Subject: Seven-inch FPV quadcopter for our crews

Hello,

We run inspection crews and pilot schools that fly long-range FPV along power lines and railways. We need a seven-inch FPV quadcopter, ready built but without a battery, at 2,000 a year. It should be a middle-priced product. We own the craft and pay for every repair, and crashes are routine.

It must carry 1.5 kg, battery included, and at full throttle lift at least four times its loaded weight for a few seconds. The bare craft should weigh no more than 520 g. With propellers fitted, it must lie in our transport cases, which are 520 by 420 mm inside.

The pilot needs a view 120 degrees wide with no propeller in it. The camera's angle must be set by hand, anywhere from level to 35 degrees up.

In the field, a crew member with hand keys must be able to change a broken arm or propeller without soldering. Wrong plugging after a repair must not be possible.

We fly in dry weather, often over dust, in air up to 40 °C.

Please fit what we already stock:
- six-cell batteries (22.2 V) with XT60 plugs, held by our own straps
- flight boards on a 30.5 mm square of M3 screws
- cameras 19 mm wide, with M2 holes in their sides
- motors with four M3 holes on a 19 mm circle and an M5 shaft

Our ground stations use 915 MHz for control and analogue video at 1.2 GHz.

Regards,
Fleet maintenance

# The design

**What the craft has to lift**

The payload is 1.5 kg. I expect a bare craft of 500 to 600 g, so the loaded weight is about 2.1 kg, or 20.5 N. Four times that is 82 N, or 20.5 N a rotor. I size the structure for 25 N a rotor. That is nearly 5 g when loaded, so the payload presses on the top deck with about 75 N.

**Keeping the propellers out of the picture**

The obvious layout is a square. With 177.8 mm propellers and 10 mm between the tips, its sides are 188 mm. Seen from a lens at the nose, the front discs would then begin 52 degrees from straight ahead. A 120-degree view needs 60, so the square loses.

I move the front motors outward to 285 mm apart and keep the rear ones at 244 mm, with 187 mm between the two lines. The front discs now begin at least 67 degrees from straight ahead at any camera angle. Front and rear discs still pass 10 mm apart. All four cover 463 by 365 mm, which lies in the case. The front arms point 5.5 degrees ahead of sideways and the rear arms 44.5 degrees behind.

**A frame that comes apart at the arms**

A one-piece lower deck with arms would save screws, but one bent arm would scrap it and strip the whole craft. I use four separate arms, clamped between a 2.5 mm bottom plate and a 2 mm middle plate. Each arm has a closed hole for its outer screw and an open fork round its inner one. To change an arm, the crew takes the motor off on its wires, cuts the cloth wrap, removes the outer screw, slackens the inner one and slides the arm out. Left and right arms are one piece turned over, so the stores hold two kinds.

For material I weigh carbon laminate against aluminium. Carbon is lighter, but our shop doesn't cut it. I take 7075-T6 for the arms and 6061-T6 for the two decks, routed and black anodised. This costs mass, so I cut windows wherever load and screws allow.

The rear arm is the longer. It is 10 mm wide and 6 mm thick, and four windows leave 5.8 mm of width at the worst place, 101 mm from the motor. There the stress is 25 × 101 / (5.8 × 6² / 6) = 73 MPa, far below the alloy's yield of about 500 MPa. Stiffness decides the section. Taken as windowed over its 117 mm of free length (I about 100 mm⁴), the tip rises 1.9 mm. With 65 g of motor and propeller on it, that gives about 70 Hz. The rotor passes this speed near 4,200 rpm, well below hover.

The top plate is 2.5 mm phenolic laminate, half as dense as aluminium and no danger to a chafed battery lead. Its worst section keeps 11.2 mm of width beside a window. With 75 N spread along the 145 mm battery pad and a 73 mm span between posts, the bending stress is about 30 MPa, against roughly 100 MPa for the laminate. Two waists, each about 50 mm long, leave places for straps.

Six turned posts hold the top plate 25 mm above the middle one. The stack of boards sets that height: its screws end 2 mm below the top plate. The nose has no middle plate, so its two posts are 33 mm.

**Four drives**

Gearing would let a smaller motor turn the propeller, but it adds teeth to break, so the drives are direct. I buy complete 2808 outrunners of 1,300 rpm per volt. That is 0.0073 N m an ampere: 0.15 N m lasting at 20 A and 0.31 N m peak at 42 A. I estimate that the propeller gives 22 N for 0.26 N m at 21,500 rpm. By the square of speed, 25 N needs about 0.30 N m at 22,900 rpm, just inside the peak torque, but only a fairly full battery gives that speed. Hover asks 5.1 N a rotor, or about 0.06 N m. Each motor has two 5 × 11 × 5 bearings, and the lower one carries the 25 N of thrust easily, against a static rating of about 280 N.

The propellers are three-bladed with a 4-inch pitch, injection moulded in PA6-GF30, two of each hand. At 8,000 a year plus spares, moulds make sense. The filled nylon fills a trailing edge that thins to 0.36 mm, and a flanged M5 lock nut clamps each hub.

**Camera, radio and heat**

Two 2 mm phenolic plates hold the camera by its four side holes. One pair of screws is the pivot, and the other runs in a 40-degree arc. Wave washers keep the friction. The decks' nose tips stand at least 1 mm ahead of the lens at every angle.

A moulded TPU mount on the tail posts carries both antennas. It gives in a crash where a rigid bracket would snap. The control antenna's wires lie beneath the rear propellers, with about 5 mm between.

The speed controller has four 45 A channels. I expect it to lose about 10 W with all motors at 20 A. Two soft pads carry that to the aluminium middle plate. At 4.7 mm thick, 6 W/mK and 305 mm² in all, they take 26 K. Windows in the lower decks let air reach the boards.

**Wires, assembly and repair**

Three motor wires lie side by side on each arm, 7.1 mm across, under a cloth wrap. The battery leads leave through a fork in the top plate's tail, and a tie round the video transmitter takes their pull. The plugs on the flight controller have three, four, five and eight ways, so no two are alike. That alone would let a narrow plug be forced into a wider socket, with 1 mm of play for each way less. The camera's lead reaches the eight-way sockets, so it has a JST GH plug, 3.25 mm thick, where the JST SH sockets of the other leads open only 1.9 mm. The receiver's lead is about 80 mm long and the transmitter's 55 mm, while the next wider sockets lie about 90 and 70 mm away. Spare cameras, transmitters and receivers go to the crews with their leads on, at these lengths.

Assembly starts with nuts pressed into the middle plate and the stack screws. Then come arms, bottom plate, posts and motors. Thermal pads, speed controller and capacitor follow. The battery leads and the capacitor's wires are soldered on the bench, and the motors' wires on the open deck. Next are the flight controller, transmitter, receiver, camera and tail mount. The craft is powered and tried open. The top plate, battery pad and propellers go on last.

**Check against the brief**

- Payload 1.5 kg: met by the structure. Besides the roof and arms, the middle plate's tail carries some 15 N from the tail posts: 15 × 40 / (14.4 × 2² / 6) = 62 MPa, against a yield of about 275 MPa for 6061-T6.
- Four times loaded weight: to be tested on a thrust stand. I estimate 88 N at the battery's nominal voltage and 100 N when it is full, against 82 N before the leads' mass. Air at 40 °C takes up to 6% off the thrust, which leaves no margin at nominal voltage. If the stand confirms this, the craft must get lighter or its drives stronger.
- Bare mass 520 g: missed. Frame and screws come to about 242 g, motors 220 g, propellers with nuts 40 g and the rest 90 g. That is 592 g before the leads, and it is the price of aluminium. Bought-in carbon arms and bottom plate would come closer, but hardly to 520 g with the leads on. Will the buyer pay for them, and what mass above 520 g is acceptable?
- Transport case: met, at 463 by 365 mm.
- View without propellers: met, at 134 degrees. Near full tilt, though, the top plate's nose tips show from about 51 degrees off the lens axis, inside the 120-degree view. They must be reshaped, unless the buyer agrees to them. The camera's order must also name a lens of at least 120 degrees.
- Camera angle: met, level to 40 degrees.
- Arm or propeller change without soldering: met. A new motor still needs soldering.
- Wrong plugging: met with the sockets drawn here. No wide plug enters a narrower socket, the camera's plug is too thick for the others, and the receiver's and transmitter's leads are 10 and 15 mm too short to reach a wider one. This puts one more kind of connector in the stores.
- Stocked batteries and motors: met. The stocked cameras fit by width, but each side needs a second hole 5.5 mm from the pivot, and the lead a GH plug. If their holes differ, the plates' arc must move. The stocked flight boards fit on their screws, but their sockets must still be checked against the leads' plugs, above all the camera's. The radio bands are met by bought units.
- Air at 40 °C: to be tested, above all in full-throttle bursts.
- Dust: to be tested. The motors are open, with only their bearings shielded. The boards lie open over the deck windows and need a protective lacquer, not yet specified.
- Routine crashes: not shown. Drop tests must prove that the arms give before the decks do.
- Price: not costed.

Other trade-offs remain. Full throttle can draw about 170 A through a 60 A battery plug, so it is for seconds only. The flight controller is therefore set to throttle back to 60 A after a few seconds, a time to be tested on the plug. There is no switch, and the plug is the only isolator. Protection against a short is missed: the red lead needs a fuse that bears the burst but opens on a short. Its rating has to be found by trial, and it needs a place clear of the antennas and propellers. The model below doesn't have it yet; the fuse, the other tests and changes named here and the buyer's answer on the mass hold up its release. The craft lands on its screw heads, which will wear until a key no longer grips them. It needs feet that reach below the heads; these aren't drawn yet. The pad's middle lies 18.7 mm ahead of the rotors' midpoint, so a heavy battery should be strapped toward its rear.

design.py (build123d, millimetres) builds the pieces and their assembly, and ends with product, the parts list, where each made piece names the folder of its shop programs. Its other words: bodies: what moves as one, the first standing still; joins: how the copies of a body hold; joints: a tree, each at 0 in the pose drawn; holds_by: the pair that keeps a setting, or hand, or load; flexible: thin and springy; stops: copies that meet at the end of a range; cables: drawn only; order: each copy with the way it comes from, and how far; show: about six seconds of the product at work; yearly: how many are made in a year; spec: the ratings, loads, sizes and flows of such a product; drives: what moves each axis; tools: tool points with their payload; balances: it walks, flies, swims or balances. Part 1 of 2:

FILE: design.py
"""Seven-inch deadcat FPV quadcopter. The nose points to -y; the craft's left is +x."""
import math

from build123d import *


# ---- Rotor layout
FRONT_SPAN, REAR_SPAN, MOTOR_LINES = 285, 244, 187
FRONT_SWEEP, REAR_SWEEP = 5.5, 44.5  # the arms' angles from straight sideways

# ---- Decks
BUTTON_HEAD = 1.65  # the craft rests on its ISO 7380 M3 heads
BOTTOM_T, ARM_T, MIDDLE_T, TOP_T = 2.5, 6, 2, 2.5
STANDOFF_D, STANDOFF_L, STANDOFF_TAP, STANDOFF_DRILL = 6, 25, 7, 9
NOSE_STANDOFF_L = STANDOFF_L + MIDDLE_T + ARM_T
BOTTOM_Z = BUTTON_HEAD
ARM_Z = BOTTOM_Z + BOTTOM_T
MIDDLE_Z = ARM_Z + ARM_T
DECK_Z = MIDDLE_Z + MIDDLE_T
TOP_Z = DECK_Z + STANDOFF_L
ROOF_Z = TOP_Z + TOP_T
NOSE_POST, FRONT_POST, REAR_POST, TAIL_POST = (14.5, -132.5), (15, -83.5), (15, -11.5), (11.5, 61.5)
M2_CLEAR, M3_CLEAR = 2.2, 3.2
PRESS_NUT_HOLE, PRESS_NUT_H = 4.2, 1.5
STACK_Y, STACK_PITCH = -43, 30.5  # the standard 30.5 mm flight stack square
KEY_HOLE = 6.5  # passes a stack screw's head
VTX_Y, VTX_PITCH = 28, 20  # the standard 20 mm M2 square
STRAP_SLOT = (22, -41, 28, 3.2)  # x, y, length, width
NOSE_SLOT = (14.5, -113.3, 12.5, 2.2)
TIE_Y, TIE_SLOT = 2, (2.2, 4.5)
# Half outlines from nose to tail: x, y, corner radius
NOSE = [(0, -127, 0), (6, -127, 3), (12.4, -136.4, 3.6), (18.6, -136.4, 3.8), (17.9, -112, 60)]
TOP_SIDE = [(19.7, -86, 40), (19.7, -77.5, 3), (17.5, -74.5, 3), (17.5, -21.5, 4), (19.7, -17, 4), (19.7, -6.5, 4), (17.5, -1.5, 4),
            (17.5, 48.5, 4), (19.9, 54, 6), (14.6, 66.3, 4), (8, 66.3, 3), (6, 60, 1.6), (0, 60, 0)]
EARS = [(43, -89.5, 2), (43, -77.4, 2), (26, -70.5, 8), (26, -14, 30), (42.4, 7.2, 2.5), (34, 15.6, 2.5)]
MIDDLE_TAIL = [(19.3, 8.3, 2.5), (19.3, 16, 5), (14, 22, 5), (14, 54, 8), (15.6, 59, 8), (15.6, 66, 3.6), (7.4, 66, 3.6), (7.4, 57, 3), (0, 57, 0)]
BOTTOM_TAIL = [(11, -6, 8), (0, -6, 0)]
# Windows that lighten the lower decks and let air to the boards: y of the middle, width, length
STACK_WINDOW, VTX_WINDOW, NOSE_FLOOR_WINDOW, WINDOW_CORNER = (-48, 20.8, 44), (VTX_Y, 13.6, 30), (-96, 20, 11), 4
FORK_WINDOW = (-79.7, 19, 10)  # between the front arms' roots
WAIST_SLOT = (STACK_PITCH / 2, STACK_Y, 18, 5)  # in the bottom plate, between the stack screws; x, y, length, width
ROOT_WINDOWS = [[(20.5, -86.4, 2), (34, -86.4, 2), (34, -79.6, 2), (20.5, -75, 2)], [(21.5, -10.5, 2), (31.6, 0.2, 2), (27.2, 4.6, 2), (16.4, -5.4, 2)]]  # under the arms
WINDOW = [(0, -108.5, 0), (2.5, -108.5, 4), (10.5, -103, 1.5), (10.5, -91.5, 1.5), (0, -91.5, 0)]
DIAMOND_HALF_WIDTH = 12.4
TOP_DIAMONDS = [(-68, 14), (-30, 14), (7.5, 14), (45, 9)]  # y, half length; only their tips stand out beside the pad

# ---- Arms: x runs from the motor's axis to the root
ARM_W = 10
MOTOR_PCD, SHAFT_HOLE = 19, 13  # the 19 mm M3 motor pattern
MOTOR_PAD = [(-22.5, 0, 4), (-7, 12.6, 8), (10, 12.6, 3), (19.5, ARM_W / 2, 12)]
FRONT_ROOT = [(99, ARM_W / 2, 20), (150, 10.2, 0)], [(99.5, -ARM_W / 2, 20), (119, -10.6, 20), (150, -10.6, 0)]
REAR_ROOT = [(113, ARM_W / 2, 20), (140, 8, 20), (185, 8, 0)], [(113, -ARM_W / 2, 20), (132, -9, 20), (185, -9, 0)]
FRONT_BOLT, REAR_BOLT = 104, 122.5  # the outer arm screws
# Windows that lighten an arm under its motor, under its wires and between the decks
PAD_WINDOW, ROOT_WINDOW, ROOT_FORK, ROOT_WINDOW_Y = (33, 7.4), (13, 7), 10.4, -0.7
BAY_START, BAY_PITCH, RUNG, BAY_WIDTHS = 20.5, 21.5, 3, (5.4, 5, 4.4, 4.2)
ROOT_GAP = 0.1  # between a root and the centre line
WRAP_L, WRAP_T, WRAP_RISE = 19, 0.4, 2.4
FRONT_WRAP, REAR_WRAP = 78, 92

# ---- Motor 2808, bought complete: z from the arm's top
BASE_D, BASE_T, BASE_SHOULDER_D, BASE_H = 24.8, 4, 14.4, 15
SCALLOP_D, SCALLOP_AT = 11, 13.3
BEARING_BORE, BEARING_D, BEARING_W, BEARING_PRESS = 5, 11, 5, 0.01  # 685ZZ
LOWER_BEARING_Z, UPPER_BEARING_Z, BEARING_STEP_D = 2.5, BASE_H - BEARING_W, 9.8
STATOR_D, STATOR_H, STATOR_BORE, STATOR_Z, SLOTS = 28, 8, 13, 6, 12
TOOTH_W, END_TURN = 2.6, 1.4
GLUE_PLAY = 0.06
AIR_GAP, MAGNET_W, POLES = 0.25, 5.7, 14
BELL_D, RING_BORE, RING_Z, RING_H, RING_BREAK = 34.8, 32.5, 5, 10, 0.2
RIM_Z = RING_Z + RING_H
RIM_TOP, RIM_CHAMFER, CONE_TOP, SEAT_Z, SEAT_D = 16.8, 0.6, 19.7, 20.5, 13
SPIGOT_BORE, FINGER_Z, NOTCH_W = 30.6, 12.5, 5.9
HUB_Z, HUB_FLAT_D, HUB_BORE = 17.2, 14, 5.5
SPOKE_PAIRS, SPOKE_SPREAD, SPOKE_W = 5, 24, 1.3
BELL_WINDOW_R, BELL_WINDOW_CORNER = (7.6, 15.1), 1.05
SERRATIONS, SERRATION_DEPTH = 12, 0.3
SHAFT_D, SHAFT_BORE, SHAFT_FOOT, SHAFT_TOP = 5, 2.5, 1.7, 37.5
COLLAR_D, SHAFT_PRESS, SHAFT_SEAT_TOP, THREAD_Z, SHAFT_TAP = 6.6, 0.03, 20.3, 25, 6.5
LEAD_IN = 0.3
SLEEVE_END = 27  # where the three phase leads leave their sleeve

# ---- Propeller 7 x 4 x 3
PROP_D, PROP_HUB_D, PROP_HUB_H, PROP_BORE, BLADES = 177.8, 13.5, 7.5, 5.1, 3
PROP_NUT_H, DRAFT = 7.1, 1
HUB_POCKETS, POCKET_AT, POCKET_D, POCKET_DEPTH = 9, 4.65, 1.7, 5
CAMBER, ROOT_BLEND = 0.035, 0.8
EDGE_AT_HUB, EDGE_AT_TIP = 0.6, 0.36  # the trailing edge's thickness
# radius, trailing edge y, leading edge y, trailing edge z, rise to the leading edge (4 inch pitch), thickness
BLADE = [(3, -4.4, 4.4, 2, 3.1, 3.3), (8, -5.8, 5.9, 1.4, 4.6, 2.9), (14, -7.6, 7.9, 0.9, 6.5, 2.6), (20, -8.5, 9, 0.7, 7.3, 2.3),
         (28, -8.9, 9.1, 0.7, 7.2, 2.1), (36, -9.1, 8.9, 0.8, 6.6, 1.9), (44, -9, 8.4, 1, 5.8, 1.8), (52, -8.6, 7.8, 1.3, 4.9, 1.6),
         (60, -8, 6.8, 1.8, 4, 1.5), (68, -7.1, 5.7, 2.4, 3, 1.3), (75, -6.2, 4.6, 2.9, 2.3, 1.2), (81, -5.1, 3.5, 3.3, 1.7, 1.1),
         (85, -4.1, 2.8, 3.6, 1.3, 1), (87.5, -2.5, 2.4, 4, 0.9, 1), (PROP_D / 2, -0.2, 2.3, 4.4, 0.4, 0.9)]

# ---- Flight stack
BOARD_T, GROMMET_HOLE, GROMMET_D, GROMMET_COLLAR = 1.6, 4, 6.2, 3.2
GROMMET_H = BOARD_T + 2 * GROMMET_COLLAR
ESC_Z = DECK_Z + PRESS_NUT_H + GROMMET_COLLAR
FC_Z = ESC_Z + GROMMET_H
ESC_OUTLINE = [(0, -21, 0), (21.1, -21, 3.5), (21.1, 19.5, 3.5), (12.4, 19.5, 1), (12.4, 24.5, 1.5), (0, 24.5, 0)]
FC_SIZE, FC_CORNER = 37, 3.2
PHASE_PAD_X, PHASE_PAD_PITCH, PHASE_HOLE = 18.9, 4, 2.5
FET_X, THERMAL_PAD, THERMAL_PAD_T = 14.9, (6.5, 23.5), 5  # the two rows of transistors, and the pad under each
THERMAL_PAD_X = FET_X - 1  # clear of the motor wires' solder joints
BATTERY_PAD, BATTERY_HOLE = (8.3, 21.2), (6, 3.6)
CAP_D, CAP_L, CAP_Y, CAP_PITCH, CAP_LEG, CAP_PAD_Y, CAP_HOLE = 12.5, 20, -9, 5, 2, 22.9, 1.2
# JST SH sockets, side entry, 1 mm pitch
SOCKET_Y, SOCKET_DEPTH, SOCKET_H, PLUG_HEAD, PLUG_GRIP, STACK_WAYS = -15.6, 4.3, 2.9, 1.6, 0.04, 8
STACK_SOCKET_X = -1.5  # off the middle, to leave room for the camera's socket
CAMERA_SOCKET = (5, 4.25)  # JST GH: its three ways are as wide as five of SH, and it is taller; width in SH ways, height
# On the flight controller: ways, x, y, angle. The camera's plug is too thick for the other sockets, and the other leads don't reach a wider one
LEAD_SOCKETS = {"Camera": (3, 8, SOCKET_Y, 0), "Transmitter": (5, -12, 8.2, -90), "Receiver": (4, 0, -SOCKET_Y, 180)}

# ---- Camera
CAMERA_W, CAMERA_DEPTH, LENS_D, LENS_L = 19, 11, 14, 8.5  # the 19 mm micro size
CAMERA_Y, CAMERA_Z, CAMERA_TILT, TILT_MAX, LOCK_R = -119.5, 21, 20, 40, 5.5
CAMERA_PLATE_T, TAB_L, TAB_PLAY, TAB_RELIEF = 2, 12, 0.1, 1.7
SHOULDER_PINCH = 0.04  # each shoulder of a camera plate stands this proud, so that the nose screws clamp it between the decks
CAMERA_PLATE_X = (CAMERA_W + CAMERA_PLATE_T) / 2
CAMERA_PLUG, CAMERA_TAP, WAVE_WASHER_T = (9, 7, 4), 4, 0.5

# ---- Radio, tail and battery
VTX_SIZE, VTX_PLUG, VTX_PLUG_AT = (28, 32, 10), (6.4, 4, 4), (-10.4, 5)
MMCX_AT, MMCX_JACK_H, MMCX_D, MMCX_GRIP, MMCX_BODY, MMCX_FERRULE = (-2.5, -11), 4.4, 2.4, 0.01, 4, 7
RX_SIZE, RX_Y, RX_TAPE = (18, 11, 3), 50.5, 1
# The tail mount's sizes run from between the feet of its sleeves
SLEEVE_D, SLEEVE_GRIP, MOUNT_WALL, SMA_FLANGE, MOUNT_DRAFT = 9.6, 0.1, 2.5, 2, 0.75
SLEEVE_L = STANDOFF_L - 0.2  # the sleeves are shut in between the decks
HOOD, HOOD_T = [(0, 3.3, 0), (14.5, 3.3, 0), (9.4, 8.4, 3), (6, 13.3, 8), (0, 13.3, 0)], 2.4
LEAD_RAMP = (13, 4, 7)  # width, run and rise of the slope that the battery leads climb to the top plate's fork
COAX_WINDOW = (13.4, 8, 4.4)  # height of its middle, width and height; it passes the T antenna's plug
TRUSS = [(9.6, 1, 0), (13.4, 1, 0), (15.4, 9.5, 6), (25.2, 33.6, 0.6), (20.3, 33.6, 0.6), (19, 29, 2), (6.5, 11.3, 2), (9.6, 4, 3)]
TRUSS_WINDOW = [(11.2, 6.6, 0.7), (13.3, 10.3, 2), (21.8, 30.6, 0.7), (9.3, 11.3, 1)]
TRUSS_TOP, TRUSS_UNDERSIDE = 17, [(0, 5), (4, 5), (9, 9.6), (36, 9.6)]
T_Y, T_Z, T_SPAN, T_WIRE, T_STRAIGHT, T_SWEEP = 91.6, 24.5, 150, 1.6, 26, 5
T_GRIP, T_SLIT = 0.1, 1
SMA_D, SMA_PITCH, SMA_THREAD, SMA_AF, SMA_HOLE = 6.35, 0.706, 10, 8, 6.6  # SMA, 1/4-36
SMA_H = 5.3  # it lies under the trusses, where fingers and a spanner reach the antenna's nut
Y_BEND, Y_BEND_R, Y_RISE, Y_T, Y_STEM = 33, 12, 31, 4.4, 3.2  # the stem is bent up by hand behind the T antenna; it is drawn stiff
Y_NECK, Y_FORK, Y_TIP = 32, 55, (35.5, 71)  # along the stem from the bend
PLUG_AT, PLUG_YAW = (11, 108, 53), -25
PLUG_W, PLUG_H, PLUG_L, PLUG_COVER_L, PLUG_PITCH = 15.8, 8.2, 16, 11, 7.2  # XT60
PAD_L, PAD_W, PAD_T, PAD_Y, TREAD_PITCH, TREAD_DEPTH = 145, 20, 2, -18.7, 3, 0.35
PHASE_WIRE, BATTERY_WIRE, CAP_WIRE, SIGNAL_WIRE, GH_PITCH = 2.3, 3.6, 1.6, 0.8, 1.25
TIE_W, TIE_T, TIE_HEAD = 2.5, 1, (5, 4.7, 3.6)
LEAD_TIE_Y, LEAD_X, CAMERA_TIE_Z = 31, 7, 21.5  # where ties hold the battery leads on the transmitter and the camera's wires on a standoff
PAD_FAN = (0, 3.1, 5.6)  # a phase wire passes its neighbours' pads this far outside them

UP = (Align.CENTER, Align.CENTER, Align.MIN)
DOWN = (Align.CENTER, Align.CENTER, Align.MAX)


# ---------------------------------------------------------------- geometry helpers
def rounded(corners):
    """A flat face through (x, y, radius) corners."""
    arcs = []
    for before, corner, after in zip(corners[-1:] + corners[:-1], corners, corners[1:] + corners[:1]):
        p, radius = Vector(corner[:2]), corner[2]
        a, b = (Vector(before[:2]) - p).normalized(), (Vector(after[:2]) - p).normalized()
        half = math.acos(max(-1, min(1, a.dot(b)))) / 2
        leg = radius / math.tan(half)
        arcs.append([p + a * leg, p + (a + b).normalized() * (radius / math.sin(half) - radius), p + b * leg] if radius else [p])
    edges = []
    for arc, following in zip(arcs, arcs[1:] + arcs[:1]):
        edges += [Edge.make_three_point_arc(*arc)] if len(arc) > 1 else []
        edges.append(Edge.make_line(arc[-1], following[0]))
    face = Face(Wire(edges))
    return face if face.normal_at().Z > 0 else -face


def symmetric(half):
    """The face whose right half is given, from the centre line round to the centre line."""
    return rounded(half[1:-1] + [(-x, y, r) for x, y, r in half[-2:0:-1]])


def pairs(*points):
    return [(side * x, y) for x, y in points for side in (1, -1)]


def square(y, pitch):
    return pairs((pitch / 2, y - pitch / 2), (pitch / 2, y + pitch / 2))


def polar(radius, degrees):
    return radius * math.cos(math.radians(degrees)), radius * math.sin(math.radians(degrees))


def turned(profile):
    """The half section (radius, z) of a round piece."""
    return Face(Wire.make_polygon([(r, 0, z) for r, z in profile]))


def diamond(y, half_length, half_width=DIAMOND_HALF_WIDTH):
    return rounded([(0, y - half_length, 1.5), (half_width, y, 1.5), (0, y + half_length, 1.5), (-half_width, y, 1.5)])


# Rotors 1 to 4: front left, front right, rear right, rear left. Each place looks along its arm to the root.
FRONT_PLACE = Location((FRONT_SPAN / 2, -MOTOR_LINES / 2, MIDDLE_Z), 180 - FRONT_SWEEP)
REAR_PLACE = Location((REAR_SPAN / 2, MOTOR_LINES / 2, MIDDLE_Z), 180 + REAR_SWEEP)
MOTORS = [FRONT_PLACE, Location((-FRONT_SPAN / 2, -MOTOR_LINES / 2, MIDDLE_Z), FRONT_SWEEP),
          Location((-REAR_SPAN / 2, MOTOR_LINES / 2, MIDDLE_Z), -REAR_SWEEP), REAR_PLACE]
BELL_ANGLES, PROP_ANGLES = (5, 45, 7, 10), (37.5, 55.5, 119.5, 96)


def point(place, *xyz):
    return (place * Pos(*xyz)).position


ARM_BOLTS = pairs(tuple(point(FRONT_PLACE, FRONT_BOLT, 0))[:2], tuple(point(REAR_PLACE, REAR_BOLT, 0))[:2])
STACK_BOLTS, VTX_BOLTS = square(STACK_Y, STACK_PITCH), square(VTX_Y, VTX_PITCH)
MOTOR_BOLTS = [polar(MOTOR_PCD / 2, 45 + 90 * k) for k in range(4)]
PHASE_PADS = [(PHASE_PAD_X, PHASE_PAD_PITCH * (k - 2.5)) for k in range(6)]


# ---------------------------------------------------------------- frame
# The top and camera plates are phenolic laminate
def tab_slots():
    """Close slots for the camera plates' tabs; a relief across each end clears the tab's corners"""
    length, width = TAB_L + TAB_PLAY, CAMERA_PLATE_T + TAB_PLAY
    with BuildSketch() as slots:
        with Locations(*pairs((CAMERA_PLATE_X, CAMERA_Y))):
            Rectangle(width, length)
            with GridLocations(0, length - TAB_RELIEF, 1, 2):
                SlotCenterToCenter(width, TAB_RELIEF)
    return slots.sketch


def deck_windows(*windows):
    return [Pos(0, y) * rounded([(sx * width / 2, sy * length / 2, WINDOW_CORNER) for sx, sy in ((1, -1), (1, 1), (-1, 1), (-1, -1))]) for y, width, length in windows]


def make_top_plate():
    with BuildPart() as plate:
        with BuildSketch():
            add(symmetric(NOSE + TOP_SIDE))
            add([symmetric(WINDOW), *(diamond(*d) for d in TOP_DIAMONDS), *tab_slots().faces()], mode=Mode.SUBTRACT)
            with Locations(*pairs(NOSE_SLOT[:2])):
                SlotOverall(*NOSE_SLOT[2:], rotation=90, mode=Mode.SUBTRACT)
        extrude(amount=TOP_T)
        with Locations(*pairs(NOSE_POST, FRONT_POST, REAR_POST, TAIL_POST)):
            Hole(M3_CLEAR / 2)
    return plate.part


def make_middle_plate():
    with BuildPart() as plate:
        with BuildSketch():
            add(symmetric([(0, EARS[0][1], 0)] + EARS + MIDDLE_TAIL))
            add(deck_windows(STACK_WINDOW, VTX_WINDOW, FORK_WINDOW), mode=Mode.SUBTRACT)
            with Locations(*pairs(STRAP_SLOT[:2])):
                SlotOverall(*STRAP_SLOT[2:], rotation=90, mode=Mode.SUBTRACT)
            with Locations(*pairs(((CAP_D + TIE_T) / 2, TIE_Y))):
                SlotOverall(TIE_SLOT[1], TIE_SLOT[0], rotation=90, mode=Mode.SUBTRACT)
        extrude(amount=MIDDLE_T)
        with Locations(*ARM_BOLTS, *STACK_BOLTS):
            Hole(PRESS_NUT_HOLE / 2)
        with Locations(*pairs(FRONT_POST, REAR_POST, TAIL_POST)):
            Hole(M3_CLEAR / 2)
        with Locations(*VTX_BOLTS):
            Hole(M2_CLEAR / 2)
    return plate.part


def make_bottom_plate():
    with BuildPart() as plate:
        with BuildSketch():
            add(symmetric(NOSE + [(19, EARS[0][1], 2)] + EARS + BOTTOM_TAIL))
            add([*deck_windows(STACK_WINDOW, NOSE_FLOOR_WINDOW, FORK_WINDOW), *tab_slots().faces()], mode=Mode.SUBTRACT)
            add([rounded([(side * x, y, r) for x, y, r in window]) for window in ROOT_WINDOWS for side in (1, -1)], mode=Mode.SUBTRACT)
            for slot in (STRAP_SLOT, WAIST_SLOT):
                with Locations(*pairs(slot[:2])):
                    SlotOverall(*slot[2:], rotation=90, mode=Mode.SUBTRACT)
        extrude(amount=BOTTOM_T)
        with Locations(*ARM_BOLTS, *pairs(NOSE_POST, FRONT_POST, REAR_POST)):
            Hole(M3_CLEAR / 2)
        with Locations(*STACK_BOLTS):
            Hole(KEY_HOLE / 2)
    return plate.part


def arm(place, root, bolt, post, bays):
    """The root is mitred to meet its twin, and its fork lets it slide off the standoff's screw."""
    inner = point(place.inverse(), *post, MIDDLE_Z)
    with BuildPart() as part:
        with BuildSketch() as outline:
            add(rounded(MOTOR_PAD + root[0] + root[1][::-1] + [(x, -y, r) for x, y, r in MOTOR_PAD[:0:-1]]))
            with Locations(place.inverse() * Pos(ROOT_GAP, 0, MIDDLE_Z)):
                Rectangle(100, 400, align=(Align.MAX, Align.CENTER), mode=Mode.SUBTRACT)
            with Locations((inner.X + 25, inner.Y)):
                SlotCenterToCenter(50, M3_CLEAR, mode=Mode.SUBTRACT)
            with Locations((inner.X + 5, ROOT_WINDOW_Y)):
                RectangleRounded(50, ROOT_FORK, 2.2, align=(Align.MIN, Align.CENTER), mode=Mode.SUBTRACT)
            fillet([v for v in outline.vertices() if point(place, v.X, v.Y).X < 2 * ROOT_GAP], 0.8)
            Circle(SHAFT_HOLE / 2, mode=Mode.SUBTRACT)
            SlotOverall(*PAD_WINDOW, mode=Mode.SUBTRACT)
            for k, width in enumerate(BAY_WIDTHS[:bays]):
                with Locations((BAY_START + BAY_PITCH * k, 0)):
                    SlotOverall(BAY_PITCH - RUNG, width, align=(Align.MIN, Align.CENTER), mode=Mode.SUBTRACT)
            with Locations(((bolt + inner.X) / 2, ROOT_WINDOW_Y)):
                SlotOverall(*ROOT_WINDOW, mode=Mode.SUBTRACT)
        extrude(amount=ARM_T / 2, both=True)
        with Locations(*MOTOR_BOLTS, (bolt, 0)):
            Hole(M3_CLEAR / 2)
    return part.part


def make_front_arm():
    return arm(FRONT_PLACE, FRONT_ROOT, FRONT_BOLT, FRONT_POST, bays=3)


def make_rear_arm():
    return arm(REAR_PLACE, REAR_ROOT, REAR_BOLT, REAR_POST, bays=4)


def make_camera_plate():
    """Origin at the camera's pivot."""
    low, high = ARM_Z - CAMERA_Z - SHOULDER_PINCH, TOP_Z - CAMERA_Z + SHOULDER_PINCH
    relief_x = (TAB_L + TAB_RELIEF) / 2
    with BuildPart() as plate:
        with BuildSketch():
            add(rounded([(-10, low, 0.5), (12, low, 0.5), (10, -5, 12), (10.5, high, 0.5), (-10, high, 0.5)]))
            with Locations((0, (BOTTOM_Z + ROOF_Z) / 2 - CAMERA_Z)):
                RectangleRounded(TAB_L, ROOF_Z - BOTTOM_Z, 0.6)
            with Locations(*pairs((relief_x, low), (relief_x, high))):
                Circle(TAB_RELIEF / 2, mode=Mode.SUBTRACT)
            SlotArc(Edge.make_circle(LOCK_R, start_angle=270 - TILT_MAX, end_angle=270), M2_CLEAR, mode=Mode.SUBTRACT)
        extrude(amount=CAMERA_PLATE_T / 2, both=True)
        Hole(M2_CLEAR / 2)
    return plate.part


def standoff(length):
    end = [(0, STANDOFF_DRILL + 0.75), (1.25, STANDOFF_DRILL), (1.25, STANDOFF_TAP), (1.5, STANDOFF_TAP), (1.5, 0.2), (1.7, 0),
           (STANDOFF_D / 2 - LEAD_IN, 0), (STANDOFF_D / 2, LEAD_IN)]  # tapped M3
    with BuildPart() as post:
        revolve(turned(end + [(r, length - z) for r, z in end[::-1]]))
    return post.part


def make_standoff():
    return standoff(STANDOFF_L)


def make_nose_standoff():
    return standoff(NOSE_STANDOFF_L)


def make_battery_pad():
    grooves, side = round((PAD_L + PAD_W) / TREAD_PITCH), TREAD_DEPTH * math.sqrt(2)
    with BuildPart() as pad:
        Box(PAD_W, PAD_L, PAD_T, align=UP)
        for angle in (45, -45):  # crossed vee grooves leave a diamond tread
            with Locations(*[Location((0, (k - (grooves - 1) / 2) * TREAD_PITCH, PAD_T), angle) for k in range(grooves)]):
                Box(2 * PAD_W, side, side, rotation=(45, 0, 0), mode=Mode.SUBTRACT)
    return pad.part


def sloped(z, degrees):
    """A level that climbs toward the tail."""
    return Plane.XY.offset(z).rotated((degrees, 0, 0))


def wall_back():
    """The face that the SMA nut bears on."""
    return Plane(origin=(0, SMA_FLANGE + MOUNT_WALL, SMA_H), x_dir=(1, 0, 0), z_dir=(0, 0, 1)).rotated((-90 - MOUNT_DRAFT, 0, 0))


def make_tail_mount():
    """Two sleeves with a wall and a hood between them, and two trusses that carry the T antenna. Moulded, as the shop prints no polyurethane"""
    post_x, low = TAIL_POST[0], TRUSS_UNDERSIDE[0][1] - 0.5
    ramp_w, ramp_run, ramp_rise = LEAD_RAMP
    with BuildPart() as sleeve:
        r = SLEEVE_D / 2
        revolve(turned([(0, 0), (r - TRUSS_TOP * math.tan(math.radians(MOUNT_DRAFT)), 0), (r, TRUSS_TOP), (r, STANDOFF_L), (0, STANDOFF_L)]))
    with BuildPart() as wall:
        Box(2 * post_x, SLEEVE_D, STANDOFF_L, align=(Align.CENTER, Align.MIN, Align.MIN))
        split(bisect_by=wall_back(), keep=Keep.BOTTOM)
    with BuildPart() as mount:
        extrude(Pos(0, 0, TRUSS_TOP) * -rounded(TRUSS), TRUSS_TOP - low, taper=MOUNT_DRAFT)
        extrude(Pos(0, 0, low) * rounded(TRUSS_WINDOW), TRUSS_TOP - low, taper=MOUNT_DRAFT, mode=Mode.SUBTRACT)
        split(bisect_by=sloped(TRUSS_TOP, -DRAFT), keep=Keep.BOTTOM)
        with BuildSketch(Plane.YZ):
            Polygon(*TRUSS_UNDERSIDE[::-1], (0, 0), (TRUSS_UNDERSIDE[-1][0], 0), align=None)
            with Locations((T_Y - TAIL_POST[1], T_Z - DECK_Z)):  # the keyhole grips the antenna and opens downward, away from the propellers
                Circle((T_WIRE - T_GRIP) / 2)
                Rectangle(T_SLIT, TRUSS_TOP - low, align=(Align.CENTER, Align.MAX))
        extrude(amount=T_STRAIGHT, mode=Mode.SUBTRACT)
        with Locations(Location((post_x, 0, 0), -90)):
            add(sleeve.part)
        mirror(about=Plane.YZ)
        add(wall.part)
        extrude(sloped(SLEEVE_L - HOOD_T, DRAFT) * symmetric(HOOD), HOOD_T, dir=(0, 0, 1))
        for degrees in (-DRAFT, DRAFT):
            split(bisect_by=sloped(SLEEVE_L, degrees), keep=Keep.BOTTOM)
        for y, width, drop in ((0, ramp_w, ramp_rise), (ramp_run, ramp_w - 0.4, 0)):
            with BuildSketch(Plane.XZ.offset(-y)):
                with Locations((0, SLEEVE_L + 1)):
                    Rectangle(width, drop + 1, align=(Align.CENTER, Align.MAX))
        loft(mode=Mode.SUBTRACT)
        with BuildSketch(Plane.XZ):
            with Locations((0, COAX_WINDOW[0])):
                RectangleRounded(*COAX_WINDOW[1:], 1.5)
        extrude(amount=-SLEEVE_D / 2, taper=DRAFT, mode=Mode.SUBTRACT)
        with BuildSketch(Plane.XZ):  # the pocket keys the SMA socket's flange
            with Locations((0, SMA_H)):
                RegularPolygon(SMA_AF / 2, 6, major_radius=False)
        extrude(amount=-SMA_FLANGE, mode=Mode.SUBTRACT)
        with Locations(Plane.XZ * Pos(0, SMA_H)):
            Hole(SMA_HOLE / 2)
        with Locations(*pairs((post_x, 0))):
            Hole((STANDOFF_D - SLEEVE_GRIP) / 2)
    return mount.part


# ---------------------------------------------------------------- motor
BASE_OUTSIDE = [(BASE_D / 2 - LEAD_IN, 0), (BASE_D / 2, LEAD_IN), (BASE_D / 2, BASE_T), (BASE_SHOULDER_D / 2, BASE_T), (BASE_SHOULDER_D / 2, STATOR_Z),
                ((STATOR_BORE - GLUE_PLAY) / 2, STATOR_Z), ((STATOR_BORE - GLUE_PLAY) / 2, BASE_H - LEAD_IN), ((STATOR_BORE - GLUE_PLAY) / 2 - LEAD_IN, BASE_H)]
BEARING_SEAT_R = (BEARING_D - BEARING_PRESS) / 2
BASE_UPPER_SEAT = [(BEARING_SEAT_R + LEAD_IN, BASE_H), (BEARING_SEAT_R, BASE_H - LEAD_IN), (BEARING_SEAT_R, UPPER_BEARING_Z), (BEARING_STEP_D / 2, UPPER_BEARING_Z)]
BASE_LOWER_SEAT = [(BEARING_STEP_D / 2, LOWER_BEARING_Z + BEARING_W), (BEARING_SEAT_R, LOWER_BEARING_Z + BEARING_W), (BEARING_SEAT_R, LEAD_IN), (BEARING_SEAT_R + LEAD_IN, 0)]


def make_motor_base():
    with BuildPart() as base:
        revolve(turned(BASE_OUTSIDE + BASE_UPPER_SEAT + BASE_LOWER_SEAT))
        with PolarLocations(SCALLOP_AT, 4):  # cooling air and the leads pass between the lugs
            Hole(SCALLOP_D / 2)
        with Locations(*MOTOR_BOLTS):
            Hole(1.5)
    return base.part


SPIGOT_R = (RING_BORE - GLUE_PLAY) / 2
BELL_OUTSIDE = [(SPIGOT_R - 0.2, FINGER_Z), (SPIGOT_R, FINGER_Z + LEAD_IN), (SPIGOT_R, RIM_Z), (BELL_D / 2, RIM_Z), (BELL_D / 2, RIM_TOP - RIM_CHAMFER)]
BELL_CROWN = [(BELL_D / 2 - RIM_CHAMFER, RIM_TOP), (SPIGOT_BORE / 2, RIM_TOP), (SEAT_D / 2, CONE_TOP), (SEAT_D / 2, SEAT_Z)]
BELL_BORE = [(HUB_BORE / 2, SEAT_Z), (HUB_BORE / 2, HUB_Z + LEAD_IN), (HUB_BORE / 2 + LEAD_IN, HUB_Z)]
BELL_INSIDE = [(HUB_FLAT_D / 2, HUB_Z), (SPIGOT_BORE / 2, RIM_Z + 0.4), (SPIGOT_BORE / 2, FINGER_Z)]


def bell_windows():
    """The narrow window within each pair of spokes, and the wide one between two pairs."""
    windows, step = [], 360 / SPOKE_PAIRS
    for middle, spread in ((0, SPOKE_SPREAD), (step / 2, step - SPOKE_SPREAD)):
        apex = SPOKE_W / 2 / math.sin(math.radians(spread / 2))
        with BuildSketch() as window:
            with Locations((apex, 0)):
                Polygon((0, 0), polar(20, -spread / 2), polar(20, spread / 2), align=None)
            Circle(BELL_WINDOW_R[1], mode=Mode.INTERSECT)
            if spread > SPOKE_SPREAD:
                Circle(BELL_WINDOW_R[0], mode=Mode.SUBTRACT)
            fillet(window.vertices(), BELL_WINDOW_CORNER)
        windows += [window.face().rotate(Axis.Z, middle + step * k) for k in range(SPOKE_PAIRS)]
    return windows


def make_bell():
    with BuildPart() as bell:
        revolve(turned(BELL_OUTSIDE + BELL_CROWN + BELL_BORE + BELL_INSIDE))
        extrude(bell_windows(), SEAT_Z, dir=(0, 0, 1), mode=Mode.SUBTRACT)
        with PolarLocations(SPIGOT_R, POLES):  # the fingers between these notches space the magnets
            Box(6, NOTCH_W, STATOR_Z + STATOR_H, align=UP, mode=Mode.SUBTRACT)
        with Locations((0, 0, SEAT_Z)):  # vee grooves grip the propeller
            with PolarLocations(SEAT_D / 2 - 2, SERRATIONS):
                Box(5, SERRATION_DEPTH * math.sqrt(2), SERRATION_DEPTH * math.sqrt(2), rotation=(45, 0, 0), mode=Mode.SUBTRACT)
    return bell.part


def make_flux_ring():
    with BuildPart() as ring:
        with Locations((0, 0, RING_Z)):
            Cylinder(BELL_D / 2, RING_H, align=UP)
        Hole(RING_BORE / 2)
        chamfer(ring.edges().filter_by(GeomType.CIRCLE), RING_BREAK)
    return ring.part


SHAFT_SEAT_R = (HUB_BORE + SHAFT_PRESS) / 2
SHAFT_JOURNAL = [(SHAFT_D / 2 - LEAD_IN, SHAFT_FOOT), (SHAFT_D / 2, SHAFT_FOOT + LEAD_IN), (SHAFT_D / 2, BASE_H), (COLLAR_D / 2, BASE_H)]
SHAFT_STUD = [(COLLAR_D / 2, HUB_Z), (SHAFT_SEAT_R, HUB_Z), (SHAFT_SEAT_R, SHAFT_SEAT_TOP - 0.5), (SHAFT_D / 2, SHAFT_SEAT_TOP),
              (SHAFT_D / 2, SHAFT_TOP - 0.5), (SHAFT_D / 2 - 0.5, SHAFT_TOP)]


def make_shaft():
    with BuildPart() as shaft:
        revolve(turned(SHAFT_JOURNAL + SHAFT_STUD + [(SHAFT_BORE / 2, SHAFT_TOP), (SHAFT_BORE / 2, SHAFT_FOOT)]))
        Cylinder(1.5, SHAFT_FOOT + SHAFT_TAP, align=UP, mode=Mode.SUBTRACT)
    return shaft.part


def make_magnet():
    with BuildPart() as magnet:
        with BuildSketch(Plane.XY.offset(STATOR_Z)):
            Circle(SPIGOT_R)
            Circle(STATOR_D / 2 + AIR_GAP, mode=Mode.SUBTRACT)
            Rectangle(BELL_D, MAGNET_W, align=(Align.MIN, Align.CENTER), mode=Mode.INTERSECT)
        extrude(amount=STATOR_H)
    return magnet.part


def make_stator_core():
    with BuildPart() as core:
        with BuildSketch(Plane.XY.offset(STATOR_Z)):
            Circle(STATOR_D / 2)
            Circle(STATOR_D / 2 - 1, mode=Mode.SUBTRACT)
            with PolarLocations(STATOR_D / 2, SLOTS, 180 / SLOTS):
                Rectangle(4, 1.6, mode=Mode.SUBTRACT)
            with PolarLocations(10.4, SLOTS):
                Rectangle(6, TOOTH_W)
            Circle(8)
            Circle(STATOR_BORE / 2, mode=Mode.SUBTRACT)
        extrude(amount=STATOR_H)
    return core.part


def make_stator_winding():
    middle = STATOR_Z + STATOR_H / 2
    with BuildPart() as coil:
        for radius, width in ((8.2, 4), (12.6, 5.9)):
            with BuildSketch(Plane.YZ.offset(radius)):
                with Locations((0, middle)):
                    RectangleRounded(width, STATOR_H + 2 * END_TURN, 1.4)
        loft()
        with Locations((10, 0, middle)):
            Box(8, TOOTH_W, STATOR_H, mode=Mode.SUBTRACT)
    with BuildPart() as winding:
        with Locations((0, 0, STATOR_Z - END_TURN + 0.3)):  # the links from coil to coil
            Cylinder(8.8, 0.8, align=UP)
        Hole(7.6)
        with PolarLocations(0, SLOTS):
            add(coil.part)
    return winding.part


def make_lead_sleeve():
    with BuildPart() as sleeve:
        with BuildSketch(Plane.YZ.offset(10.5)):
            with Locations((0, 1.5)):
                SlotOverall(7.8, 3)
        extrude(amount=SLEEVE_END - 10.5)
        with Locations((11.6, 0, 2)):
            Box(2, 2.6, STATOR_Z - END_TURN - 2, align=UP)
    return sleeve.part


# ---------------------------------------------------------------- propeller
def camber_point(row, hand, share):
    """A point of a section's camber line; share is 0 at the leading edge and 1 at the trailing edge."""
    radius, trailing, leading, z, rise, _ = row
    chord = leading - trailing
    return Vector(radius, hand * (leading - chord * share), z + rise * (1 - share) + CAMBER * chord * 4 * share * (1 - share))


def blade_section(row, hand):
    """An aerofoil with a round nose, thickest at a third of the chord: one curve from the face, round the nose, to the back."""
    edge = EDGE_AT_HUB + (EDGE_AT_TIP - EDGE_AT_HUB) * row[0] / (PROP_D / 2)
    stations, thickness = [k / 5 for k in range(-5, 6)], row[-1] - edge / 5
    points = [camber_point(row, hand, s * s) + Vector(0, 0, thickness * 2.6 * s * (1 - s * s) + edge * s ** 3) / 2 for s in stations]
    return Wire([Edge.make_spline(points, parameters=stations), Edge.make_line(points[-1], points[0])])


def propeller(hand):
    """hand 1 turns anticlockwise seen from above."""
    lean = PROP_HUB_H / 2 * math.tan(math.radians(DRAFT))
    hub = turned([(PROP_BORE / 2, 0), (PROP_HUB_D / 2 - lean, 0), (PROP_HUB_D / 2, PROP_HUB_H / 2), (PROP_HUB_D / 2 - lean, PROP_HUB_H), (PROP_BORE / 2 + lean, PROP_HUB_H)])
    blade = Solid.make_loft([blade_section(row, hand) for row in BLADE])
    with BuildPart() as prop:
        revolve(hub.rotate(Axis.Z, 180 / BLADES))
        with PolarLocations(0, BLADES):
            add(blade)
        fillet([e for e in prop.edges().filter_by(GeomType.BSPLINE) if e.length > 1 and math.hypot(e.center().X, e.center().Y) < PROP_HUB_D / 2 + 0.1], ROOT_BLEND)
        with BuildSketch(Plane.XY.offset(PROP_HUB_H)):  # these core out the hub, under the nut's flange
            with PolarLocations(POCKET_AT, HUB_POCKETS, 180 / HUB_POCKETS):
                Circle(POCKET_D / 2)
        extrude(amount=-POCKET_DEPTH, taper=DRAFT, mode=Mode.SUBTRACT)
    return prop.part


def make_propeller_ccw():
    return propeller(1)


def make_propeller_cw():
    return propeller(-1)


# ---------------------------------------------------------------- boards
def make_speed_controller():
    with BuildPart() as board:
        with BuildSketch():
            add(symmetric(ESC_OUTLINE))
            with Locations(*pairs(BATTERY_PAD)):
                SlotOverall(*BATTERY_HOLE, mode=Mode.SUBTRACT)
        extrude(amount=BOARD_T)
        for places, d in ((square(0, STACK_PITCH), GROMMET_HOLE), (pairs(*PHASE_PADS), PHASE_HOLE), (pairs((CAP_PITCH / 2, CAP_PAD_Y)), CAP_HOLE)):
            with Locations(*places):
                Hole(d / 2)
    return board.part


def make_flight_controller():
    """The small holes for the USB socket's legs are left out"""
    with BuildPart() as board:
        with BuildSketch():
            RectangleRounded(FC_SIZE, FC_SIZE, FC_CORNER)
        extrude(amount=BOARD_T)
        with Locations(*square(0, STACK_PITCH)):
            Hole(GROMMET_HOLE / 2)
    return board.part


# ---------------------------------------------------------------- bought units
def make_grommet():
    with BuildPart() as grommet:
        Cylinder(GROMMET_D / 2, GROMMET_H, align=UP)
        fillet(grommet.edges().filter_by(GeomType.CIRCLE), 0.6)
        with Locations((0, 0, GROMMET_H / 2)):
            Cylinder(GROMMET_D, BOARD_T, mode=Mode.SUBTRACT)
            Cylinder(GROMMET_HOLE / 2, BOARD_T)
        Hole(1.5)
    return grommet.part


def make_thermal_pad():
    """Drawn as it is squeezed between the speed controller and the middle plate, which takes the transistors' heat"""
    with BuildPart() as pad:
        Box(*THERMAL_PAD, ESC_Z - DECK_Z, align=UP)
    return pad.part


def make_socket(ways, height=SOCKET_H):
    """JST SH, or GH for the camera; it opens to -y."""
    with BuildPart() as socket:
        Box(ways + 2, SOCKET_DEPTH, height, align=UP)
        with Locations((0, -1, 0.5)):
            Box(ways + 0.6, SOCKET_DEPTH - 0.6, height - 1, align=UP, mode=Mode.SUBTRACT)
    return socket.part


def make_plug(ways, height=SOCKET_H):
    with BuildPart() as plug:
        with Locations((0, -1, 0.5)):
            Box(ways + 0.6 + PLUG_GRIP, SOCKET_DEPTH - 0.6, height - 1, align=UP)
        with Locations((0, -(SOCKET_DEPTH + PLUG_HEAD) / 2, 0.2)):
            Box(ways + 1.4, PLUG_HEAD, height - 0.4, align=UP)
    return plug.part


def make_capacitor():
    """It lies along y on the deck. Its legs are cropped, and two soft wires join them to the speed controller, which floats on its grommets"""
    with BuildPart() as cap:
        with Locations((0, CAP_L / 2, CAP_D / 2)):
            Cylinder(CAP_D / 2, CAP_L, rotation=(90, 0, 0))
        fillet(cap.edges().filter_by(GeomType.CIRCLE), 0.8)
        with Locations((0, 2.5, CAP_D / 2)):
            Torus(CAP_D / 2 + 0.3, 0.7, rotation=(90, 0, 0), mode=Mode.SUBTRACT)
        with Locations(*[(x, -CAP_LEG / 2, CAP_D / 2) for x in (-CAP_PITCH / 2, CAP_PITCH / 2)]):
            Cylinder(CAP_WIRE / 2, CAP_LEG, rotation=(90, 0, 0))
    return cap.part


def deck_tie(bundle):
    """A tie round a bundle on the middle plate, with its head under the plate."""
    with BuildPart() as tie:
        with BuildSketch(Plane.XZ):
            offset(bundle, TIE_T)
            add(bundle, mode=Mode.SUBTRACT)
        extrude(amount=TIE_W / 2, both=True)
        with Locations((2, 0, -MIDDLE_T)):
            Box(*TIE_HEAD, align=DOWN)
    return tie.part


def make_cable_tie():
    """Drawn round the capacitor and through the middle plate."""
    with BuildSketch() as bundle:
        with Locations((0, CAP_D / 2)):
            Circle(CAP_D / 2)
            Rectangle(CAP_D, CAP_D / 2 + MIDDLE_T, align=(Align.CENTER, Align.MAX))
    return deck_tie(bundle.sketch)


def make_battery_lead_tie():
    """Drawn round both battery leads, the transmitter's case and the middle plate: it takes the pull on the battery plug"""
    width, _, height = VTX_SIZE
    with BuildSketch() as bundle:
        with Locations((0, -MIDDLE_T)):
            Rectangle(width, height + MIDDLE_T, align=(Align.CENTER, Align.MIN))
        with Locations(*pairs((LEAD_X, height + BATTERY_WIRE / 2))):
            Circle(BATTERY_WIRE / 2)
        make_hull()
    return deck_tie(bundle.sketch)


def make_camera_lead_tie():
    """Drawn round a standoff and the camera's three wires on its inner side."""
    r = STANDOFF_D / 2
    with BuildSketch() as bundle:
        Circle(r)
        with Locations((-r - SIGNAL_WIRE / 2 - 2 * GH_PITCH, 0)):
            Circle(SIGNAL_WIRE / 2)
        make_hull()
    with BuildPart() as tie:
        with BuildSketch():
            offset(bundle.sketch, TIE_T)
            with Locations((0, r + 0.5)):
                Rectangle(TIE_HEAD[0], TIE_HEAD[2], align=(Align.MAX, Align.MIN))
            add(bundle.sketch, mode=Mode.SUBTRACT)
        extrude(amount=TIE_W / 2, both=True)
    return tie.part


def make_camera():
    """Origin on the pivot; it looks along -y."""
    with BuildPart() as camera:
        with BuildSketch(Plane.XZ):
            RectangleRounded(CAMERA_W, CAMERA_W, 2)
        extrude(amount=CAMERA_DEPTH / 2, both=True)
        with Locations(Plane.XZ.offset(CAMERA_DEPTH / 2)):
            Cylinder(LENS_D / 2 - 1, 3, align=UP)
            with Locations((0, 0, 3)):
                Cylinder(LENS_D / 2, LENS_L - 3, align=UP)
            with Locations((0, 0, LENS_L)):
                Hole(LENS_D / 2 - 1.5, 1.5)
        with Locations(*[(x, 0, z) for x in (-CAMERA_W / 2, CAMERA_W / 2) for z in (0, -LOCK_R)]):
            Cylinder(1, 2 * CAMERA_TAP, rotation=(0, 90, 0), mode=Mode.SUBTRACT)
    return camera.part


def make_camera_lens():
    with BuildPart() as lens:
        with Locations(Plane.XZ.offset(CAMERA_DEPTH / 2 + LENS_L - 1.5)):
            Cylinder(LENS_D / 2 - 1.5, 1.5, align=UP)
        fillet(lens.edges().sort_by(Axis.Y)[0], 1.2)
    return lens.part


def make_wire_plug(width, length, height):
    """JST GH housing; the wires leave along +y."""
    with BuildPart() as plug:
        Box(width, length, height, align=(Align.CENTER, Align.MIN, Align.CENTER))
        with Locations((0, length - 0.5, 0)):
            Box(width + 0.6, 1, height + 0.6)
    return plug.part


def make_video_transmitter():
    width, length, height = VTX_SIZE
    with BuildPart() as vtx:
        with BuildSketch():
            RectangleRounded(width, length, 2)
        extrude(amount=height)
        with Locations(*[(2.8 * k, 0, height) for k in range(-4, 5) if k]):
            Box(1.4, length, 2, align=DOWN, mode=Mode.SUBTRACT)
        with Locations((*MMCX_AT, height + MMCX_JACK_H)):  # MMCX jack
            Cylinder(1.8, MMCX_JACK_H + 2, align=DOWN)
            Hole(MMCX_D / 2, 3.2)
        with Locations(*square(0, VTX_PITCH)):
            Cylinder(1, 4.5, align=UP, mode=Mode.SUBTRACT)
    return vtx.part


def make_pigtail_plug():
    """MMCX, right-angled; the cable leaves along +y."""
    with BuildPart() as plug:
        Box(MMCX_BODY, MMCX_BODY, MMCX_BODY, align=UP)
        Cylinder((MMCX_D + MMCX_GRIP) / 2, 2.7, align=DOWN)
        with Locations((0, MMCX_FERRULE / 2, MMCX_BODY / 2)):
            Cylinder(1.3, MMCX_FERRULE, rotation=(90, 0, 0))
    return plug.part


def make_receiver():
    with BuildPart() as receiver:
        with Locations((0, 0, RX_TAPE)):
            Box(*RX_SIZE, align=UP)
        fillet(receiver.edges().filter_by(Axis.X), 1)
    return receiver.part


def make_receiver_tape():
    with BuildPart() as tape:
        Box(RX_SIZE[0] - 2, RX_SIZE[1] - 2, RX_TAPE, align=UP)
    return tape.part


def make_antenna_socket():
    with BuildPart() as socket:
        with BuildSketch(Plane.XY.offset(-MOUNT_WALL / 2)):
            RegularPolygon(SMA_AF / 2, 6, major_radius=False)
        extrude(amount=-SMA_FLANGE)
        with Locations((0, 0, -MOUNT_WALL / 2)):
            Cylinder(SMA_D / 2, SMA_THREAD, align=UP)
            Cylinder(1.8, 6, align=DOWN)
    return socket.part


def make_antenna_nut():
    with BuildPart() as nut:
        with BuildSketch(Plane.XY.offset(MOUNT_WALL / 2)):
            RegularPolygon(SMA_AF / 2, 6, major_radius=False)
            Circle(SMA_D / 2, mode=Mode.SUBTRACT)
        extrude(amount=2)
    return nut.part


def make_video_antenna():
    """SMA plug along z, coaxial stem and moulded vee."""
    tip_x, tip_z = Y_TIP
    with BuildPart() as vee:
        with BuildSketch(Plane.XZ):
            add(symmetric([(0, Y_NECK + 3.5, 0), (1.8, Y_NECK + 3.5, 0.9), (3.4, Y_NECK + 6, 2), (3.8, Y_FORK - 7, 4), (tip_x + 2.8, tip_z - 0.4, 1.9), (tip_x + 0.7, tip_z + 3, 1.9), (1, Y_FORK, 2), (0, Y_FORK, 0)]))
        extrude(amount=Y_T / 2, both=True)
        fillet(vee.faces().filter_by(Axis.Y).edges(), 0.8)
        revolve(turned([(0, Y_NECK), (2, Y_NECK), (2.1, Y_NECK + 6), (0, Y_NECK + 6)]))
    with BuildPart() as antenna:
        with BuildSketch(Plane.XY.offset(4)):
            RegularPolygon(SMA_AF / 2, 6, major_radius=False)
        extrude(amount=6.5)
        Cylinder(2.4, 14, align=UP)
        with BuildLine(Plane.YZ) as stem:
            run, rise = polar(Y_NECK + 1, Y_RISE)
            FilletPolyline((0, 0), (0, Y_BEND), (-rise, Y_BEND + run), radius=Y_BEND_R)
        with BuildSketch():
            Circle(Y_STEM / 2)
        sweep(path=stem.wire())
        Cylinder(SMA_D / 2, SMA_THREAD - MOUNT_WALL / 2, align=UP, mode=Mode.SUBTRACT)
        with Locations(Location((0, 0, Y_BEND), (Y_RISE, 0, 0))):
            add(vee.part)
    return antenna.part


def make_control_antenna():
    """A sleeved dipole along x; its feed points to -y."""
    free = T_SPAN / 2 - T_STRAIGHT
    with BuildPart() as antenna:
        with BuildSketch():
            Polygon((0, 0), (T_STRAIGHT, 0), (T_STRAIGHT, T_WIRE / 2), (18.6, T_WIRE / 2), (18.2, 1.6), (12, 2.1), (12, 2.3), (3, 2.8), (0, 2.8), align=None)
        revolve(axis=Axis.X)
        with Locations(Location((T_STRAIGHT, 0, 0), -T_SWEEP) * Rot(0, 90, 0)):
            Sphere(T_WIRE / 2 + 0.1)
            Cylinder(T_WIRE / 2, free - 6, align=UP)
            with Locations((0, 0, free - 12)):
                Cylinder(1.5, 12, align=UP)
        fillet([e for e in antenna.edges().filter_by(GeomType.CIRCLE) if abs(e.radius - 1.5) < 0.01], 0.6)
        mirror(about=Plane.YZ)
        Cylinder(1.6, 6, rotation=(90, 0, 0), align=UP)
    return antenna.part


def plug_section(width, height):
    """The XT60 outline: two corners are cut off to key it."""
    w, h = width / 2, height / 2
    return Plane.XZ * rounded([(w, -h, 0.6), (w, h, 0.6), (2.6 - w, h, 0.6), (-w, h - 2.6, 0.6), (-w, 2.6 - h, 0.6), (2.6 - w, -h, 0.6)])


def plug_seam():
    """The cover's side of the wavy seam."""
    return symmetric([(0, -1, 0), (10, -1, 0), (10, PLUG_COVER_L - 1.5, 0), (4, PLUG_COVER_L + 1.3, 4), (1, PLUG_COVER_L - 0.6, 2), (0, PLUG_COVER_L, 0)])

def make_battery_plug():
    """Origin where the leads enter the cover; it opens to +y."""
    with BuildPart() as plug:
        extrude(Pos(0, PLUG_COVER_L) * plug_section(PLUG_W, PLUG_H), PLUG_L, dir=(0, 1, 0))
        extrude(Pos(0, PLUG_COVER_L - 2) * plug_section(PLUG_W + 0.8, PLUG_H + 0.8), 3.8, dir=(0, 1, 0))
        extrude(plug_seam(), PLUG_H, both=True, mode=Mode.SUBTRACT)
        extrude(Pos(0, PLUG_COVER_L + PLUG_L) * plug_section(PLUG_W - 1.8, PLUG_H - 1.8), 8.5, dir=(0, -1, 0), mode=Mode.SUBTRACT)
        with Locations(*pairs((PLUG_PITCH / 2, PLUG_COVER_L))):
            Cylinder(1.75, 2 * PLUG_L, rotation=(90, 0, 0), mode=Mode.SUBTRACT)
    return plug.part


def make_plug_pin():
    with BuildPart() as pin:
        with Locations(Plane.XZ.offset(-5)):
            Cylinder(1.75, PLUG_COVER_L + PLUG_L - 6.5, align=DOWN)
        fillet(pin.edges().sort_by(Axis.Y)[-1], 1)
    return pin.part


def make_plug_cover():
    with BuildPart() as cover:
        loft([plug_section(PLUG_W - 1.8, PLUG_H - 0.8), Pos(0, PLUG_COVER_L + 2) * plug_section(PLUG_W + 0.6, PLUG_H + 0.6)])
        extrude(plug_seam(), PLUG_H, both=True, mode=Mode.INTERSECT)
        with Locations(*[(0.5, y, side * (PLUG_H / 2 + 0.4)) for y in (3, 5.5, 8) for side in (1, -1)]):  # grip grooves
            Box(8, 1, 2, mode=Mode.SUBTRACT)
        with Locations(*pairs((PLUG_PITCH / 2, 0))):
            Cylinder(2, 2 * PLUG_L, rotation=(90, 0, 0), mode=Mode.SUBTRACT)
    return cover.part


def make_wire_wrap():
    """Cloth tape round an arm and its three wires, which rise toward the press nut."""
    def section(x, rise, grow):
        w, top = ARM_W / 2 + grow, PHASE_WIRE + 0.25 + rise + grow
        return Face(Wire.make_polygon([(x, -w, -ARM_T - grow), (x, w, -ARM_T - grow), (x, w, 0), (x, w - 1.1, top), (x, 1.1 - w, top), (x, -w, 0)]))
    with BuildPart() as wrap:
        loft([section(0, 0.1, WRAP_T), section(WRAP_L, WRAP_RISE, WRAP_T)], ruled=True)
        loft([section(0, 0.1, 0), section(WRAP_L, WRAP_RISE, 0)], ruled=True, mode=Mode.SUBTRACT)
    return wrap.part


# ---------------------------------------------------------------- standard parts
def shank(d, length):
    return [(0, -length), (0.38 * d, -length), (d / 2, 0.12 * d - length), (d / 2, 0)]


def make_button_screw(length):
    """ISO 7380 M3"""
    with BuildPart() as screw:
        with BuildSketch(Plane.XZ):
            with BuildLine():
                Polyline((1.3, BUTTON_HEAD), (0, BUTTON_HEAD), *shank(3, length), (2.85, 0), (2.85, 0.25))
                RadiusArc((2.85, 0.25), (1.3, BUTTON_HEAD), -3)
            make_face()
        revolve()
        with BuildSketch(Plane.XY.offset(BUTTON_HEAD)):
            RegularPolygon(1, 6, major_radius=False)
        extrude(amount=-1.1, mode=Mode.SUBTRACT)
    return screw.part


def make_cap_screw(length):
    """ISO 4762 M2"""
    with BuildPart() as screw:
        revolve(turned(shank(2, length) + [(1.9, 0), (1.9, 1.8), (1.75, 2), (0, 2)]))
        with BuildSketch(Plane.XY.offset(2)):
            RegularPolygon(0.75, 6, major_radius=False)
        extrude(amount=-1.1, mode=Mode.SUBTRACT)
    return screw.part


def lock_nut(d, flats, hexagon, collar, height, flange=0):
    with BuildPart() as nut:
        with BuildSketch():
            RegularPolygon(flats / 2, 6, major_radius=False)
        extrude(amount=hexagon)
        Cylinder(collar / 2, height, align=UP)
        fillet(nut.edges().sort_by(Axis.Z)[-1], 0.15 * d)
        if flange:
            revolve(turned([(0, 0), (flange / 2, 0), (flange / 2, 1), (flats / 2 - 0.2, 1.8), (0, 1.8)]))
        Hole(d / 2)
    return nut.part


def make_stack_nut():
    """ISO 10511 M3"""
    return lock_nut(3, 5.5, 2.4, 5.2, 4)


def make_propeller_nut():
    """DIN 6926 M5, flanged, with a nylon insert"""
    return lock_nut(5, 8, 5, 7.6, PROP_NUT_H, flange=11.8)


def make_press_nut():
    with BuildPart() as nut:
        Cylinder(3.15, PRESS_NUT_H, align=UP)
        Cylinder(PRESS_NUT_HOLE / 2, 0.9, align=DOWN)
        Hole(1.5)
    return nut.part


def ring(bore, outside, height):
    with BuildPart() as part:
        Cylinder(outside / 2, height, align=UP)
        Hole(bore / 2)
    return part.part


def make_bearing_inner():
    return ring(BEARING_BORE, 6.9, BEARING_W)


def make_bearing_outer():
    with BuildPart() as outer:
        revolve(turned([(3.55, 0.3), (4.7, 0.3), (4.7, 0), (BEARING_D / 2, 0), (BEARING_D / 2, BEARING_W), (4.7, BEARING_W), (4.7, BEARING_W - 0.3), (3.55, BEARING_W - 0.3)]))
    return outer.part


def make_rotor_washer():
    return ring(3.2, 7, 0.5)


def make_wave_washer():
    """DIN 137 M2, drawn flat"""
    return ring(M2_CLEAR, 5, WAVE_WASHER_T)


def make_o_ring():
    with BuildPart() as seal:
        Torus(SHAFT_D / 2 + 0.5, 0.5)
    return seal.part


# ---------------------------------------------------------------- places
FLIP = Rot(180, 0, 0)
BELLS = [Location(m.position, angle) for m, angle in zip(MOTORS, BELL_ANGLES)]
PROPS = [Location(m.position + Vector(0, 0, SEAT_Z), angle) for m, angle in zip(MOTORS, PROP_ANGLES)]
WRAPS = [m * Pos(at, 0) for m, at in zip(MOTORS, (FRONT_WRAP, FRONT_WRAP, REAR_WRAP, REAR_WRAP))]
CAMERA_PLACE = Location((0, CAMERA_Y, CAMERA_Z), (-CAMERA_TILT, 0, 0))
CAMERA_PLUG_PLACE = CAMERA_PLACE * Pos(-0.5, CAMERA_DEPTH / 2, 6)
SMA_PLACE = Location((0, TAIL_POST[1] + SMA_FLANGE + MOUNT_WALL / 2, DECK_Z + SMA_H), (-90, 0, 0))
PLUG_PLACE = Location(PLUG_AT, PLUG_YAW)
SOCKETS = [Pos(STACK_SOCKET_X, STACK_Y + SOCKET_Y, z + BOARD_T) for z in (ESC_Z, FC_Z)]
LEAD_PLACES = {name: Location((x, STACK_Y + y, FC_Z + BOARD_T), angle) for name, (_, x, y, angle) in LEAD_SOCKETS.items()}
VTX_PLUG_PLACE = Location((VTX_PLUG_AT[0], VTX_Y - VTX_SIZE[1] / 2, DECK_Z + VTX_PLUG_AT[1]), 180)
MMCX_PLACE = Pos(MMCX_AT[0], VTX_Y + MMCX_AT[1], DECK_Z + VTX_SIZE[2] + MMCX_JACK_H)
CHEEKS = [CAMERA_PLACE * Location((side * (CAMERA_W / 2 + CAMERA_PLATE_T), 0, z), (0, side * 90, 0)) for z in (0, -LOCK_R) for side in (1, -1)]

if __name__ == "__main__":
    front_arm, rear_arm, camera_plate, post, nose_post = make_front_arm(), make_rear_arm(), make_camera_plate(), make_standoff(), make_nose_standoff()
    base, core, winding, sleeve = make_motor_base(), make_stator_core(), make_stator_winding(), make_lead_sleeve()
    bell, flux_ring, magnet, shaft = make_bell(), make_flux_ring(), make_magnet(), make_shaft()
    inner, outer, o_ring, washer = make_bearing_inner(), make_bearing_outer(), make_o_ring(), make_rotor_washer()
    prop_cw, prop_ccw, prop_nut = make_propeller_cw(), make_propeller_ccw(), make_propeller_nut()
    button = {length: make_button_screw(length) for length in (5, 8, 10, 12, 16, 25)}
    small_screw, camera_screw, wave_washer, press_nut, stack_nut = make_cap_screw(5), make_cap_screw(6), make_wave_washer(), make_press_nut(), make_stack_nut()
    grommet, socket, plug, pin, wrap = make_grommet(), make_socket(STACK_WAYS), make_plug(STACK_WAYS), make_plug_pin(), make_wire_wrap()
    ways = {name: sizes[0] for name, sizes in LEAD_SOCKETS.items()}
    assembly = Compound(children=[
        Location((0, 0, BOTTOM_Z)) * make_bottom_plate(),  # Bottom plate-1
        Location((0, 0, MIDDLE_Z)) * make_middle_plate(),  # Middle plate-1
        Location((0, 0, TOP_Z)) * make_top_plate(),  # Top plate-1
        MOTORS[0] * Pos(0, 0, -ARM_T / 2) * front_arm,  # Front arm-1
        MOTORS[1] * Pos(0, 0, -ARM_T / 2) * FLIP * front_arm,  # Front arm-2
        MOTORS[2] * Pos(0, 0, -ARM_T / 2) * FLIP * rear_arm,  # Rear arm-1
        MOTORS[3] * Pos(0, 0, -ARM_T / 2) * rear_arm,  # Rear arm-2
        *[Pos(x, y, DECK_Z) * press_nut for x, y in ARM_BOLTS + STACK_BOLTS],  # Press nut
        *[Pos(x, y, BOTTOM_Z) * FLIP * button[12] for x, y in ARM_BOLTS],  # Arm screw
